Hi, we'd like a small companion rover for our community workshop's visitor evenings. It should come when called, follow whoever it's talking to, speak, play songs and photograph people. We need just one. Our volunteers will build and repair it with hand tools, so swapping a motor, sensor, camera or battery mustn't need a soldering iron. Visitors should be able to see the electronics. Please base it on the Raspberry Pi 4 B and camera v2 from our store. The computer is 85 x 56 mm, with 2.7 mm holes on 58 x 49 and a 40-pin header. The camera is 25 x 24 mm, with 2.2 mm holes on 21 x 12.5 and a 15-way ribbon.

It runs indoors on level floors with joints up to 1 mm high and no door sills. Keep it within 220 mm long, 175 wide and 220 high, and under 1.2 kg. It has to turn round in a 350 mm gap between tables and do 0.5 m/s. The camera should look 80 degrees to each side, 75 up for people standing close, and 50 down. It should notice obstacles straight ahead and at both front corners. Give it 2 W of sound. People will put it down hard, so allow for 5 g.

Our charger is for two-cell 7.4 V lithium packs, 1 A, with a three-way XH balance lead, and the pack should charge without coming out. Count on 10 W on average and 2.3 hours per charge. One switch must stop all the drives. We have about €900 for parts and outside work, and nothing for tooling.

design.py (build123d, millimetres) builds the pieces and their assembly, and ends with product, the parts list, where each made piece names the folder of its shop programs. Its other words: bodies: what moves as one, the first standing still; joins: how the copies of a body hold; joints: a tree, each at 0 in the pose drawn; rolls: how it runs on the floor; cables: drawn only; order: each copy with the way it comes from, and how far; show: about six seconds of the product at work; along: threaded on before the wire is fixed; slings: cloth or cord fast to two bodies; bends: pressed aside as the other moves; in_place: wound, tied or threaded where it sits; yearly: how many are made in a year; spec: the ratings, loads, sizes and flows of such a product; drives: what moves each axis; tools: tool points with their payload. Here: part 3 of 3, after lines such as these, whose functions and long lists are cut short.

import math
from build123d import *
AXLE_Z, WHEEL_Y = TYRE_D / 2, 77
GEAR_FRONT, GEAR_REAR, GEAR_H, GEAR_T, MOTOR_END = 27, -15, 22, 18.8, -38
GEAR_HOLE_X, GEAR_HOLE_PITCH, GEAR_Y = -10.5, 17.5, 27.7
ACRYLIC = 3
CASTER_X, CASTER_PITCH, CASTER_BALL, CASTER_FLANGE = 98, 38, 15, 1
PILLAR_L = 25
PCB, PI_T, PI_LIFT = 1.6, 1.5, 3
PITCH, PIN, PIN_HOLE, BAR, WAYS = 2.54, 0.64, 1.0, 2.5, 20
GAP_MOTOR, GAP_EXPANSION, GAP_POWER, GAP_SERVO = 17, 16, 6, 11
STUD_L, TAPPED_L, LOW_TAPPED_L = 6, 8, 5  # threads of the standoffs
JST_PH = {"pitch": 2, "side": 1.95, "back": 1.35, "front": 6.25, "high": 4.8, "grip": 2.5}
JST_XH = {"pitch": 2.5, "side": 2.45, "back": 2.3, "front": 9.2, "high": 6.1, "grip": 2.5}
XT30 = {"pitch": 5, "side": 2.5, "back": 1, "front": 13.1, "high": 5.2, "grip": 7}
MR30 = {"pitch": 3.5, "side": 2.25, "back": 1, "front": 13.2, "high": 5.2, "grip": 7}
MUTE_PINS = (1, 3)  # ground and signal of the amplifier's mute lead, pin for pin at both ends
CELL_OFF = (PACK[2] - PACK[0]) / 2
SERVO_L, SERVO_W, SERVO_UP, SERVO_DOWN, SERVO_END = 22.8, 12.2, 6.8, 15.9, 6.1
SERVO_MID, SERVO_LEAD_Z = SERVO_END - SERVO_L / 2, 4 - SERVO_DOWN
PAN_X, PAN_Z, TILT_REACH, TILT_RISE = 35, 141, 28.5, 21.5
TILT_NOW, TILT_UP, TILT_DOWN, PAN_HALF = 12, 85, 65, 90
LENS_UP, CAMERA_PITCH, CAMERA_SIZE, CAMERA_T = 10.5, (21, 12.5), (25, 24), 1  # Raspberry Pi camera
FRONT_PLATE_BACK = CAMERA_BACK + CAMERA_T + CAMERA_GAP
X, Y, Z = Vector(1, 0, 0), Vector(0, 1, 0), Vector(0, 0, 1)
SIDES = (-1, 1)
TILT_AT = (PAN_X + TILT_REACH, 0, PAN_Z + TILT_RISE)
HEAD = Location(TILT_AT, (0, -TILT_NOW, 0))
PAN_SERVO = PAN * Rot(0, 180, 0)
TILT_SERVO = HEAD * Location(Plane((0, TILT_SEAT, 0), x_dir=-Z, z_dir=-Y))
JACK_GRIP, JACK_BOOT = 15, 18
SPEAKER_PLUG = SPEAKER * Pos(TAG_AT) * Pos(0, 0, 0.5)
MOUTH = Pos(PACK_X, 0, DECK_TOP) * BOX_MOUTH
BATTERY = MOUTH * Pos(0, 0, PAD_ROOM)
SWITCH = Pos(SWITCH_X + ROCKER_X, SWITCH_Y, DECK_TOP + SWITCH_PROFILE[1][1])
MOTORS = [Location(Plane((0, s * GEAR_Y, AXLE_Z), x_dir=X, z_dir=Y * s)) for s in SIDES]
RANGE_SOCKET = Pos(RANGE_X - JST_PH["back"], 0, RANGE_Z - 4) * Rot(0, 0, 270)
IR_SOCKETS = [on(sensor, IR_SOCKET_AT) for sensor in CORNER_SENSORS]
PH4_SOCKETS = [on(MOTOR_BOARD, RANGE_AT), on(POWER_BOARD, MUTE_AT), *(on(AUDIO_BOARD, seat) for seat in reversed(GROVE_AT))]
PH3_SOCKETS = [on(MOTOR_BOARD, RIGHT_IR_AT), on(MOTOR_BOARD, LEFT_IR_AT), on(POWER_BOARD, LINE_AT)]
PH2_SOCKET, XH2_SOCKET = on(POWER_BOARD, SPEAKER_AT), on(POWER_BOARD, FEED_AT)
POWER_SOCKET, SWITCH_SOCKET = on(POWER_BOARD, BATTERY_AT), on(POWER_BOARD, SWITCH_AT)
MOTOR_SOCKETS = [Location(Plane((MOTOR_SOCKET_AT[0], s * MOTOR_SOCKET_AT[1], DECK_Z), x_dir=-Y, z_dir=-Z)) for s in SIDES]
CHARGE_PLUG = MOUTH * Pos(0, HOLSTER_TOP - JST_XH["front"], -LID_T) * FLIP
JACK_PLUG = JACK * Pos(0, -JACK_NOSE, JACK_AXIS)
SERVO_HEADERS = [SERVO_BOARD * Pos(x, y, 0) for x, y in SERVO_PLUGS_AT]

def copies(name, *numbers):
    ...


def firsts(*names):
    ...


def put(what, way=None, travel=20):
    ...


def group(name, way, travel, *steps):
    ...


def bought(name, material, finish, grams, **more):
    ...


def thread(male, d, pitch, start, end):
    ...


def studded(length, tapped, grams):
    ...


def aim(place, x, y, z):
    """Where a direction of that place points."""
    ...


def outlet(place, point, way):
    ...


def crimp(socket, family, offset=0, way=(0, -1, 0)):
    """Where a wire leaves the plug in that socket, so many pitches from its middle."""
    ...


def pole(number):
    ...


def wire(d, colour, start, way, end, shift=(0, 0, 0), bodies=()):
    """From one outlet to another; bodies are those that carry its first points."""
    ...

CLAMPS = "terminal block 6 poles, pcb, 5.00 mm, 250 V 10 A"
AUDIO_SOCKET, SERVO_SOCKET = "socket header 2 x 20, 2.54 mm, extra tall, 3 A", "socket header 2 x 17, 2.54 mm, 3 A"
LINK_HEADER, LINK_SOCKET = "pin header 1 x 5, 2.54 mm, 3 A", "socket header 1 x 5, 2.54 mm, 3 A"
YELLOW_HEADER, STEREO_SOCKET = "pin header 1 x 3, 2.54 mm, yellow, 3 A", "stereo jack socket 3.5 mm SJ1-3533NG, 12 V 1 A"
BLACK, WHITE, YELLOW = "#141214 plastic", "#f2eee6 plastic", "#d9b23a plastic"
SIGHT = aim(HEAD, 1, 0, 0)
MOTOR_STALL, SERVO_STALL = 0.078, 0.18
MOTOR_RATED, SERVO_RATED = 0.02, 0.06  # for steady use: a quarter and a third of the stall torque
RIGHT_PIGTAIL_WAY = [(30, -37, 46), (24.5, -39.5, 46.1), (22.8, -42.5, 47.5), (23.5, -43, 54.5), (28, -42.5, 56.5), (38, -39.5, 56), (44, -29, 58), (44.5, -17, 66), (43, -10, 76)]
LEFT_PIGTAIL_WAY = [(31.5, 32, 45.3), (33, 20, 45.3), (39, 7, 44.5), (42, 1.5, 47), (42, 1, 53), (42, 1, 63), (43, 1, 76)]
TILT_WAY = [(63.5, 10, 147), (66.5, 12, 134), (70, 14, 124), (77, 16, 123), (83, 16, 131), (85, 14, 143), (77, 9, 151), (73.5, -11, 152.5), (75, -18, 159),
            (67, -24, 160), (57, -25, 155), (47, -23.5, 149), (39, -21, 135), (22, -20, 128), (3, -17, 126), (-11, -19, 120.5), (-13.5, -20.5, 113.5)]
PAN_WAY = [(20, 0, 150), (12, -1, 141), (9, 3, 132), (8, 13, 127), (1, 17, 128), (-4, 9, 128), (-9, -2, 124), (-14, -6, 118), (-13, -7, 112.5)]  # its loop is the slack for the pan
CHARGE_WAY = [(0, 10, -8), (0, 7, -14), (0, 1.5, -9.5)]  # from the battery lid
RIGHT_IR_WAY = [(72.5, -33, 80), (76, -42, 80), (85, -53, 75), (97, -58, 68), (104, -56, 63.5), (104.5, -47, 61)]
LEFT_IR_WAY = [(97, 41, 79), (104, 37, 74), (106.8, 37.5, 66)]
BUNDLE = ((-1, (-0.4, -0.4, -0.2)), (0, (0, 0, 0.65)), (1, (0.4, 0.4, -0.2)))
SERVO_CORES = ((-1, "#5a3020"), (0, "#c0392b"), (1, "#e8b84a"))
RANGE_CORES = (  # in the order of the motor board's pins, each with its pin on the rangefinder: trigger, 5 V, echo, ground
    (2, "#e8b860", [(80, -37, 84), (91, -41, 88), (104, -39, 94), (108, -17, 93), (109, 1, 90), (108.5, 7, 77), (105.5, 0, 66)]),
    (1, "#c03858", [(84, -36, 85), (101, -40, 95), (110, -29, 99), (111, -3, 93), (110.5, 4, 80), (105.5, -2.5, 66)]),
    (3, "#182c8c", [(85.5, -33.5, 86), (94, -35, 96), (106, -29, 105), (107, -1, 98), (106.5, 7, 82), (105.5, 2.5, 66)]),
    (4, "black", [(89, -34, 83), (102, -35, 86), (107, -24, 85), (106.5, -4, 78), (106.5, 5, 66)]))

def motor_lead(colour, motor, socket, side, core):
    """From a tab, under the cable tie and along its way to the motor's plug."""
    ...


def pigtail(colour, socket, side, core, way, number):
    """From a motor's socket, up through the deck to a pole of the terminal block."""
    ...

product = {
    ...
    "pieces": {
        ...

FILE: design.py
        "Servo board socket": bought(SERVO_SOCKET, "PA6", BLACK, 2.1),
        "Servo board socket tails": bought(SERVO_SOCKET, "brass", "tin", 0.4),
        "Link header bar": bought(LINK_HEADER, "PA6", BLACK, 0.1),
        "Link header pins": bought(LINK_HEADER, "brass", "gold", 0.15),
        "Link socket": bought(LINK_SOCKET, "PA6", BLACK, 0.4),
        "Link socket tails": bought(LINK_SOCKET, "brass", "tin", 0.06),
        "Terminal block": bought(CLAMPS, "PA6", "#3c9c6c plastic", 5.5),
        "Terminal clamps": bought(CLAMPS, "brass", "nickel", 0.6),
        "Yellow header bar": bought(YELLOW_HEADER, "PA6", YELLOW, 0.1),
        "Yellow header pins": bought(YELLOW_HEADER, "brass", "tin", 0.1),
        "Four way socket": bought("JST PH header S4B-PH-K, 4 ways, side entry, 2 A", "PA6", WHITE, 0.3),
        "Four way plug": bought("JST PH plug PHR-4, 4 ways, 2 A", "PA6", WHITE, 0.2),
        "Three way socket": bought("JST PH header S3B-PH-K, 3 ways, side entry, 2 A", "PA6", WHITE, 0.25),
        "Three way plug": bought("JST PH plug PHR-3, 3 ways, 2 A", "PA6", WHITE, 0.15),
        "Two way socket": bought("JST PH header S2B-PH-K, 2 ways, side entry, 2 A", "PA6", WHITE, 0.2),
        "Two way plug": bought("JST PH plug PHR-2, 2 ways, 2 A", "PA6", WHITE, 0.1),
        "Feed socket": bought("JST XH header S2B-XH-A, 2 ways, side entry, 3 A", "PA6", WHITE, 0.4),
        "Feed plug": bought("JST XH plug XHP-2, 2 ways, 3 A", "PA6", WHITE, 0.2),
        "Power socket": bought("XT30PW-M board connector, 2 poles, 15 A", "PA6", YELLOW, 1.3),
        "Power plug": bought("XT30U-F plug, 2 poles, 15 A", "PA6", YELLOW, 1),
        "Switch socket": bought("MR30PW-M board connector, 3 poles, 15 A", "PA6", YELLOW, 1.8),
        "Switch plug": bought("MR30-FB plug, 3 poles, 15 A", "PA6", YELLOW, 1.4),
        "Motor socket": bought("JST RCY wire socket, 2 ways, keyed, 3 A", "PA6", BLACK, 0.5),
        "Motor plug": bought("JST RCY wire plug, 2 ways, keyed, 3 A", "PA6", BLACK, 0.4),
        "Jack socket": bought(STEREO_SOCKET, "PA6", BLACK, 1.4),
        "Jack socket contacts": bought(STEREO_SOCKET, "brass", "tin", 0.15),
        "Jack plug": bought("stereo jack plug 3.5 mm, moulded, 12 V 1 A", "PVC", BLACK, 3),
        "Servo header": bought("pin header 1 x 3, 2.54 mm, angled, 3 A", "brass", "gold", 0.2),
        "Servo plug": bought("servo plug JR, 3 ways, 3 A", "PA6", BLACK, 0.4),
        "Pillar": bought("hexagon pillar M3 x 25, tapped at both ends, 5.5 across flats, brass", "brass", "brass", 4.8,
                         threads=[thread(False, 3, 0.5, 0, TAPPED_L), thread(False, 3, 0.5, PILLAR_L, PILLAR_L - TAPPED_L)]),
        "Brass standoff": bought("hexagon standoff M2.5 x 17, female-female, 5 across flats, brass", "brass", "brass", 2.5,
                                 threads=[thread(False, 2.5, 0.45, 0, TAPPED_L), thread(False, 2.5, 0.45, GAP_MOTOR, GAP_MOTOR - TAPPED_L)]),
        "Tall standoff": studded(GAP_EXPANSION, TAPPED_L, 0.4),
        "Low standoff": studded(GAP_POWER, LOW_TAPPED_L, 0.2),
        "Top standoff": studded(GAP_SERVO, TAPPED_L, 0.3),
        "Spacer": bought("round spacer M3 x 3, bore 3.2, outside 6, nylon", "PA6", BLACK, 0.07),
        "Tapped spacer": bought("hexagon standoff M2.5 x 3, tapped through, 5 across flats, brass", "brass", "brass", 0.4, threads=[thread(False, 2.5, 0.45, 0, PI_LIFT)]),
        "Camera spacer": bought("round spacer M2 x 1.6, bore 2.2, outside 4, nylon", "PA6", WHITE, 0.016),
        "Insert": {"bought": "INSERT M2.5x4"},
        "Deck screw": {"bought": "ISO10642 M3x12"},  # set with thread lock, before the acrylic goes on
        "Chassis screw": {"bought": "ISO7045 M3x8"},
        "Chassis washer": {"bought": "DIN137 M3"},
        "Caster screw": {"bought": "ISO7045 M3x10"},
        "Strap screw": {"bought": "TAPPING 2.9x9.5"},
        "Mounting screw": {"bought": "ISO7045 M3x16"},
        "Motor screw": {"bought": "ISO7045 M3x30"},
        "Board screw": {"bought": "ISO7045 M2.5x8"},
        "Corner screw": {"bought": "ISO7045 M2.5x20", "finish": "blackened steel"},
        "Computer screw": {"bought": "ISO7045 M2.5x16"},
        "Horn screw": {"bought": "ISO7045 M2x5"},
        "Camera screw": {"bought": "ISO7045 M2x20", "material": "PA6", "finish": WHITE},

        "Camera nut": {"bought": "ISO4032 M2", "material": "PA6", "finish": WHITE},
        **{name: {"bought": "ISO10511 M3"} for name in ("Caster nut", "Motor nut", "Deck nut")},
        **{name: {"bought": "TAPPING 2x8"} for name in ("Ear screw", "Horn arm screw")},
        **{name: {"bought": "TAPPING 2.2x6.5"} for name in ("Lid screw", "Base screw")},
        **{name: {"bought": "TAPPING 2.2x13"} for name in ("Bumper screw", "Box screw", "Yoke screw")}},
    "bodies": {
        "frame": ["Upper deck-1"],
        "right wheel": firsts("Drive shaft", "Rim", "Tyre"),
        "left wheel": ["Drive shaft-2", "Rim-2", "Tyre-2"],
        "caster": ["Caster ball-1"],
        "yoke": ["Right yoke-1", "Left yoke-1", "Servo case-1", "Servo case ties-1", *copies("Yoke screw", 1, 2), "Servo output-2", "Tilt horn-1", "Horn screw-2"],
        "head": ["Cradle-1", "Servo case-2", "Servo case ties-2", *copies("Ear screw", 1, 2), *firsts("Rear camera plate", "Front camera plate", "Camera board", "Camera lens"),
                 *copies("Camera screw", 1, 2), *copies("Camera spacer", 1, 2), *copies("Camera nut", 1, 2)]},
    "joins": [
        *[[f"{a}-{n}", f"{b}-{n}", how] for a, b, how in (("Rim", "Drive shaft", "press"), ("Motor capacitor", "Drive motor", "solder"), ("Cable tie", "Drive motor", "tie")) for n in (1, 2)],
        *[[f"Insert-{n}", "Battery box-1", "press"] for n in (1, 2)],  # knurled, and melted in
        ["Battery pad-1", "Battery lid-1", "glue"], ["Ribbon pad-1", "Battery box-1", "glue"],
        *[[socket, "Upper deck-1", "glue"] for socket in copies("Motor socket", 1, 2)],
        ["Charging plug-1", "Battery lid-1", "rests"],
        ["Speaker strap-1", "Speaker magnet can-1", "clamp"],
        *[[f"{a}-{n}", f"{b}-{n}", "press"] for a, b in (("Motor plug", "Motor socket"), ("Servo plug", "Servo header")) for n in (1, 2)],
        *[[f"Four way plug-{n}", socket, "press"] for n, socket in enumerate([*copies("Four way socket", 1, 2, 3), "Rangefinder socket-1"], 1)],
        *[[f"Three way plug-{n}", socket, "press"] for n, socket in enumerate(copies("Three way socket", 1, 2, 3) + copies("Corner sensor socket", 1, 2), 1)],
        *[[*firsts(a, b), "press"] for a, b in (
            ("Pan horn", "Servo output"), ("Speaker plug", "Speaker terminals"), ("Two way plug", "Two way socket"), ("Feed plug", "Feed socket"), ("Jack plug", "Jack socket"),
            ("Power plug", "Power socket"), ("Switch plug", "Switch socket"),
            ("Stacking socket", "Computer pins"), ("Low socket", "Low header pins"), ("Servo board socket", "Low socket pins"), ("Link socket", "Link header pins"))],
        ["Tilt horn-1", "Servo output-2", "press"],
        ["Stacking socket-2", "Stacking pins-1", "press"], ["Audio board socket-1", "Stacking pins-2", "press"],
        ["Main switch-1", "Switch box-1", "snap"],
        # The legs of the sockets and of the terminal block are left to the boards' layouts
        *[[part, board, "solder"] for board, parts in {
            "Motor board-1": ["Stacking pins-1", "Terminal block-1", *copies("Yellow header pins", 1, 2), "Four way socket-1", *copies("Three way socket", 1, 2)],
            "Expansion board-1": ["Stacking pins-2", "Spare header pins-1", "Low header pins-1"],
            "Audio board-1": ["Audio board socket tails-1", "Jack socket-1", *copies("Four way socket", 3, 4, 5)],
            "Power board-1": [*firsts("Low socket pins", "Link header pins", "Two way socket", "Feed socket", "Power socket", "Switch socket"), "Four way socket-2", "Three way socket-3"],
            "Servo board-1": ["Servo board socket tails-1", "Link socket tails-1", *copies("Servo header", 1, 2)]}.items() for part in parts]],
    "joints": [
        {"name": "right wheel", "type": "hinge", "on": "frame", "moves": "right wheel", "at": [0, -GEAR_Y - GEAR_T, AXLE_Z], "axis": [0, 1, 0]},
        {"name": "left wheel", "type": "hinge", "on": "frame", "moves": "left wheel", "at": [0, GEAR_Y + GEAR_T, AXLE_Z], "axis": [0, 1, 0]},
        {"name": "caster", "type": "hinge", "on": "frame", "moves": "caster", "at": [CASTER_X, 0, CASTER_BALL / 2], "axis": [0, 1, 0]},  # the ball rolls every way
        {"name": "pan", "type": "hinge", "on": "frame", "moves": "yoke", "at": [PAN_X, 0, PAN_Z - SERVO_UP], "axis": [0, 0, 1], "range": [-PAN_HALF, PAN_HALF]},
        {"name": "tilt", "type": "hinge", "on": "yoke", "moves": "head", "at": list(TILT_AT), "axis": [0, -1, 0], "range": [-TILT_DOWN - TILT_NOW, TILT_UP - TILT_NOW]}],
    "drives": [  # the head's servos have no brake: without power their gears' friction holds the camera
        {"joint": "right wheel", "by": ["Gearbox-1", "Drive shaft-1"], "rated": MOTOR_RATED, "peak": MOTOR_STALL, "speed": 1200},
        {"joint": "left wheel", "by": ["Gearbox-2", "Drive shaft-2"], "rated": MOTOR_RATED, "peak": MOTOR_STALL, "speed": 1200},
        {"joint": "pan", "by": ["Servo output-1", "Servo case-1"], "rated": SERVO_RATED, "peak": SERVO_STALL, "speed": 600},
        {"joint": "tilt", "by": ["Servo output-2", "Servo case-2"], "rated": SERVO_RATED, "peak": SERVO_STALL, "speed": 600}],
    "tools": [{"on": "Camera lens-1", "at": list((HEAD * Pos(FRONT_PLATE_BACK + ACRYLIC, 0, LENS_UP)).position), "payload_kg": 0}],
    "rolls": {"along": [1, 0, 0], "wheels": [["right wheel", "Tyre-1"], ["left wheel", "Tyre-2"], ["caster", "Caster ball-1"]]},
    "slings": [["Camera ribbon-1", "head", "frame"]],  # latched in a socket at each end, held on the deck by its pad, and slack through both ranges
    "bends": [["Camera ribbon-1", yoke] for yoke in firsts("Right yoke", "Left yoke")],
    # Supply: 2S pack, 7.4 V, 8 A -> XT30 -> fuse 8 A -> main switch on an MR30, which fits no other socket -> both converters; the switch stops every drive.
    # All at their peak take 42 W: 6.6 A from the pack at 7.4 V, 7.2 A at 6.8 V.
    # The pack is charged in place, switched off: a balance charger for two cells, 1 A, takes the three-way plug that is parked on the lid.
    # The servo board's meter reads the pack: the computer warns at 7 V and shuts down at 6.8 V. The 6 V converter stops by itself at 6 V, the other at 5.6 V.
    # 5.1 V, 4 A (power board) -> ideal diode -> amplifier 0.7 A; -> 40-pin header: computer 3 A, audio board, rangefinder 15 mA behind a 0.1 A polyfuse.
    # 3.3 V, 0.15 A, from a current-limited regulator on each board: meters and corner sensors; servo controller; converter and microphones. The camera's comes by its ribbon.
    # 6 V, 4 A (power board) -> fuse 3 A -> white and grey feed -> terminal poles 5 and 6 -> ideal diode -> bridges; -> link header, 2 x 3 A -> servo board.
    # What braking motors return stays behind that diode, under a suppressor, so the servos keep their 6 V.
    # Wheel motors, 1.2 A stalled: a MAX22201 bridge each, 3.5 A at most, chopped at 1.25 A -> 0.5 A polyfuse each -> poles 1 to 4 -> RCY plugs under the deck
    # -> red and black leads, 100 nF across the tabs. A meter reads both currents, so the computer sees a stall. No encoder, no brake.
    # The limit holds a reversal to 4.9 N of thrust; on 1 kg and 0.5 kg for the geared rotors that is 3.3 m/s2, and the caster lifts at 4.3.
    # Servos, 0.65 A stalled: PCA9685 outputs 0 and 1 and a 0.75 A polyfuse each -> three-core leads; each has its own potentiometer.
    # Rangefinder: four jumpers to the motor board, echo through a divider. Corner sensors: three cores each to the motor board.
    # Speaker: audio board's jack -> line socket -> PAM8302 amplifier -> black pair; the white pair mutes the amplifier.
    # The audio board's three four-way sockets share one pin-out (ground, 3.3 V, signal, signal), so a lead in the wrong one does no harm.
    "cables": [
        *[wire(2, colour, outlet(BATTERY, (2 * s, CELL_OFF + 3, 0), (0, 0, -1)), [(16.5 + 2 * s, 44, 90.5), (14 + 2.3 * s, 48, 97.5)], crimp(POWER_SOCKET, XT30, -s / 2)) for s, colour in zip(SIDES, ("red", "black"))],
        *[wire(1.2, colour, outlet(BATTERY, (1.4 * k, CELL_OFF + 0.6, 0), (0, 0, -1)), [(MOUTH * Pos(point) * Pos(1.8 * k, 0, 0)).position for point in CHARGE_WAY], crimp(CHARGE_PLUG, JST_XH, k))
          for k, colour in ((-1, "red"), (0, "white"), (1, "black"))],
        wire(1.6, "red", crimp(SWITCH_SOCKET, MR30, -1), [(34.5, 47, 101), (41, 49.5, 86), (37.8, 49, 70), (42, 48.5, 63.5)], outlet(SWITCH, (-3.9, 1.5, -15), (-1, 0, 0))),
        wire(1.6, "red", crimp(SWITCH_SOCKET, MR30, 1), [(29, 49, 101.5), (40, 52.5, 87), (37.8, 52.5, 70), (43, 52.5, 63), (50, 52, 62.5)], outlet(SWITCH, (3.5, 2.4, -15), (-1, 1, 0))),
        wire(1.8, "#e8e4ec", crimp(XH2_SOCKET, JST_XH, 0.5), [(12.5, -41, 98), (10.5, -40, 82), (13, -42, 68), (22, -42, 63), (33, -40.5, 63), (41.5, -34, 69), (43, -24, 77)], pole(6)),
        wire(1.8, "#8c8894", crimp(XH2_SOCKET, JST_XH, -0.5), [(9, -41.5, 98), (8, -42, 78), (10, -45, 66), (17, -45, 59), (27, -41, 59.5), (38, -39, 60.5), (41, -28, 66), (42, -19, 76)], pole(5)),
        *[motor_lead(colour, motor, socket, s, core) for motor, socket, s in zip(MOTORS, MOTOR_SOCKETS, SIDES) for core, colour in zip(SIDES, ("black", "red"))],
        *[pigtail(colour, MOTOR_SOCKETS[0], -1, core, RIGHT_PIGTAIL_WAY, n) for core, n, colour in ((1, 3, "red"), (-1, 4, "black"))],
        *[pigtail(colour, MOTOR_SOCKETS[1], 1, core, LEFT_PIGTAIL_WAY, n) for core, n, colour in ((1, 2, "red"), (-1, 1, "black"))],
        *[wire(1.4, colour, crimp(PH4_SOCKETS[0], JST_PH, k - 1.5), way, crimp(RANGE_SOCKET, JST_PH, 2.5 - pin, (0, -1, 0.8))) for k, (pin, colour, way) in enumerate(RANGE_CORES)],
        *[wire(1, "#ecd0a8", crimp(PH3_SOCKETS[0], JST_PH, k), RIGHT_IR_WAY, crimp(IR_SOCKETS[0], JST_PH, k, (0.5, -1, 0)), shift) for k, shift in BUNDLE],
        *[wire(1, "#b8b4c0", crimp(PH3_SOCKETS[1], JST_PH, k), LEFT_IR_WAY, crimp(IR_SOCKETS[1], JST_PH, k, (0, -1, 0.8)), shift) for k, shift in BUNDLE],
        *[wire(1.3, "#e8e4f4", crimp(PH4_SOCKETS[2], JST_PH, pin - 2.5), [(63, 22 - 2 * s, 115 + s), (58, 31 - 2 * s, 112 + s), (52, 41, 106.5 + s), (46.5 - s, 41 + s, 104.5)],
               crimp(PH4_SOCKETS[1], JST_PH, pin - 2.5)) for s, pin in zip(SIDES, MUTE_PINS)],
        wire(2.4, "black", outlet(JACK_PLUG, (0, -JACK_GRIP - JACK_BOOT, 0), (0, -1, 0)), [(20, -21.5, 118.5), (8, -17, 118.5), (-5, -14, 119), (-17, -13.5, 116), (-20, -11.5, 108.5), (-13, -9.5, 104.5)],
             crimp(PH3_SOCKETS[2], JST_PH)),
        *[wire(1.4, "black", outlet(SPEAKER_PLUG, (0, 2 * s, 24), (0, 0, 1)), [(-30, 7 + 1.5 * s, 132), (-24, 2.5 + 1.5 * s, 125), (-18, 0.5 + s, 109)], crimp(PH2_SOCKET, JST_PH, -s * 0.5)) for s in SIDES],
        *[wire(1.1, colour, outlet(TILT_SERVO, (SERVO_END, 1.1 * k, SERVO_LEAD_Z), (1, 0, 0)), TILT_WAY, outlet(SERVO_HEADERS[0], (-18, PITCH * k, -1.4), (-1, 0, 0)), (0.5 * k, 0.5 * k, -0.9 * k),
               ["head", *["yoke"] * 13]) for k, colour in SERVO_CORES],
        *[wire(1.1, colour, outlet(PAN_SERVO, (SERVO_END, 1.1 * k, SERVO_LEAD_Z), (1, 0, 0)), PAN_WAY, outlet(SERVO_HEADERS[1], (-18, PITCH * k, -1.4), (-1, 0, 0)), (0, 1.1 * k, 0), ["yoke"] * 2)
          for k, colour in SERVO_CORES]],
    "order": [
        put("Upper deck-1"),
        put(copies("Pillar", *range(1, 7)), -Z), put(copies("Deck screw", *range(1, 7)), Z),
        put(firsts("Speaker frame", "Speaker magnet can", "Speaker cone", "Speaker gasket", "Speaker terminals"), Z, 60),
        put("Speaker strap-1", X, 35), put(copies("Strap screw", 1, 2), Z, 12),
        put("Speaker plug-1", Z),
        put(copies("Spacer", 1, 2), Z),
        *[step for n in (1, 2) for step in group(f"corner sensor {n}", Z, 20, put([f"Corner sensor {part}-{n}" for part in ("board", "diodes", "socket")]), put(f"Three way plug-{n + 3}", -X))],
        put(copies("Mounting screw", 2, 3), Z), put(copies("Deck nut", 2, 3), -Z, 8),
        *group("rangefinder", Z, 30, put(firsts("Rangefinder board", "Rangefinder cans", "Rangefinder mesh", "Rangefinder socket")), put("Four way plug-4", -X)),
        put("Bumper-1", Z, 40),
        *group("switch", Z, 30, put("Switch box-1"), put("Main switch-1", Z)),
        put("Mounting screw-1", Z, 25), put("Deck nut-1", -Z, 10),
        *group("battery box", Z, 50, put("Battery box-1"), put(copies("Insert", 1, 2), Z, 8), put("Ribbon pad-1", -Z, 5)),
        put([*copies("Bumper screw", 1, 2), "Box screw-3"], -Z),
        put(copies("Computer screw", 1, 2, 3), -Z), put(copies("Tapped spacer", 1, 2, 3), Z, 12),
        put(firsts("Computer board", "Computer port shells", "Computer sockets and chips", "Computer USB tongues", "Computer pins"), Z, 40),
        put(copies("Brass standoff", 1, 2, 3), Z),
        {"put": ["Camera ribbon-1"], "in_place": "threaded"},
        put(copies("Box screw", 1, 2), -Z),  # they draw the pad onto the ribbon
        put(copies("Motor socket", 1, 2), -Z, 10),
        *group("motor board", Z, 20, put("Motor board-1"), put(["Stacking socket-1", "Stacking pins-1"], -Z), put(firsts("Terminal block", "Terminal clamps"), Z),
               *[put([f"Yellow header bar-{n}", f"Yellow header pins-{n}"], Z) for n in (1, 2)], put(["Four way socket-1", *copies("Three way socket", 1, 2)], Z),
               put(["Four way plug-1", "Three way plug-1"], -Y), put("Three way plug-2", Y)),
        put([*copies("Tall standoff", 1, 2), "Board screw-4"], Z),
        *group("expansion board", Z, 20, put("Expansion board-1"), put(["Stacking socket-2", "Stacking pins-2"], -Z),
               put(firsts("Spare header bar", "Spare header pins"), Z), put(firsts("Low header bar", "Low header pins"), Z)),
        put(["Low standoff-1", *copies("Board post", 1, 2), "Board screw-3"], Z, 10),
        *group("audio board", Z, 20, put("Audio board-1"), put(firsts("Audio board socket", "Audio board socket tails"), -Z),
               put(["Jack socket-1", "Jack socket contacts-1", *copies("Four way socket", 3, 4, 5)], Z), put("Four way plug-3", -X)),
        *group("power board", Z, 15, put("Power board-1"), put(firsts("Low socket", "Low socket pins"), -Z), put(firsts("Link header bar", "Link header pins"), Z),
               put([*firsts("Two way socket", "Feed socket", "Power socket", "Switch socket"), "Four way socket-2", "Three way socket-3"], Z)),
        put([*copies("Top standoff", 1, 2), "Corner block-1"], Z, 10),
        *group("head", Z, 15,
               put("Head base-1"), put("Pan horn-1", Z), put(copies("Horn arm screw", 1, 2), Z, 10),
               put(firsts("Servo case", "Servo case ties", "Servo output"), Z), put("Horn screw-1", -Z),
               put("Right yoke-1", -Y),
               *group("camera", Y, 30, put("Cradle-1"), put(copies("Camera screw", 1, 2), -SIGHT, 25), put("Rear camera plate-1", SIGHT), put(firsts("Camera board", "Camera lens"), SIGHT),
                      put(copies("Camera spacer", 1, 2), SIGHT, 15), put("Front camera plate-1", SIGHT), put(copies("Camera nut", 1, 2), SIGHT, 10),
                      put(["Servo case-2", "Servo case ties-2", "Servo output-2"], -SIGHT), put(copies("Ear screw", 1, 2), -Y, 10)),
               put("Left yoke-1", Y), put(copies("Yoke screw", 1, 2), Y, 30), put("Tilt horn-1", -Y), put("Horn screw-2", -Y, 10),
               *group("servo board", -Z, 20, put("Servo board-1"), put(firsts("Servo board socket", "Servo board socket tails"), -Z), put(firsts("Link socket", "Link socket tails"), -Z),
                      put(copies("Servo header", 1, 2), -Z)),
               put(copies("Base screw", 1, 2, 3, 4), -Z, 10), put(copies("Servo plug", 1, 2), -X)),
        put(copies("Board screw", 1, 2), Z, 10), put("Corner screw-1", Z, 22),
        put(["Two way plug-1", "Three way plug-3"], -X, 10), put("Feed plug-1", -Y, 10), put("Jack plug-1", -X, 15),
        *group("lower chassis", -Z, 40, put("Lower deck-1"), put(copies("Motor holder", 1, 2, 3, 4), -Z, 35),
               *[step for n, s in zip((1, 2), SIDES) for step in group(
                   f"gearmotor {n}", Z, 35, put([f"{name}-{n}" for name in ("Gearbox", "Drive motor", "Motor strap", "Drive shaft")]),
                   put(f"Motor capacitor-{n}", Y * -s, 10), {"put": [f"Cable tie-{n}"], "in_place": "tied"})],
               put(copies("Motor screw", 1, 2), -Y, 35), put(copies("Motor screw", 3, 4), Y, 35),
               {"put": copies("Motor nut", 1, 2), "path": [[0, 6, 0], [0, 0, 40]]}, {"put": copies("Motor nut", 3, 4), "path": [[0, -6, 0], [0, 0, 40]]},
               put(firsts("Caster cup", "Caster ball"), -Z), put(copies("Caster screw", 1, 2), -Z), put(copies("Caster nut", 1, 2), Z, 6)),
        put(copies("Chassis washer", *range(1, 7)), -Z, 6), put(copies("Chassis screw", *range(1, 7)), -Z, 12),
        put(copies("Motor plug", 1, 2), X, 10),
        *[put([f"Rim-{n}", f"Tyre-{n}"], Y * s, 30) for n, s in zip((1, 2), SIDES)],
        put("Battery-1", Y, 115), *group("lid", Y, 10, put("Battery lid-1"), put("Battery pad-1", -Y, 5)), put(copies("Lid screw", 1, 2), Y, 8),
        put("Charging plug-1", aim(MOUTH, 0, 1, 0), 6), put(["Power plug-1", "Switch plug-1", "Four way plug-2"], Y, 10)],
    "show": [
        {"move": {"pan": 60, "tilt": -15}, "seconds": 1},
        {"move": {"pan": -60}, "seconds": 1.3},
        {"move": {"pan": 0, "tilt": -35}, "seconds": 0.8},
        {"move": {"roll": 300}, "seconds": 1.8},
        {"move": {"tilt": 45}, "seconds": 1},
        {"move": {"tilt": 0}, "seconds": 0.6}],
    "spec": {"size": [196, 154, 195], "grams": 1000, "volts": 7.4, "watts": 10, "run_hours": 2.3}}
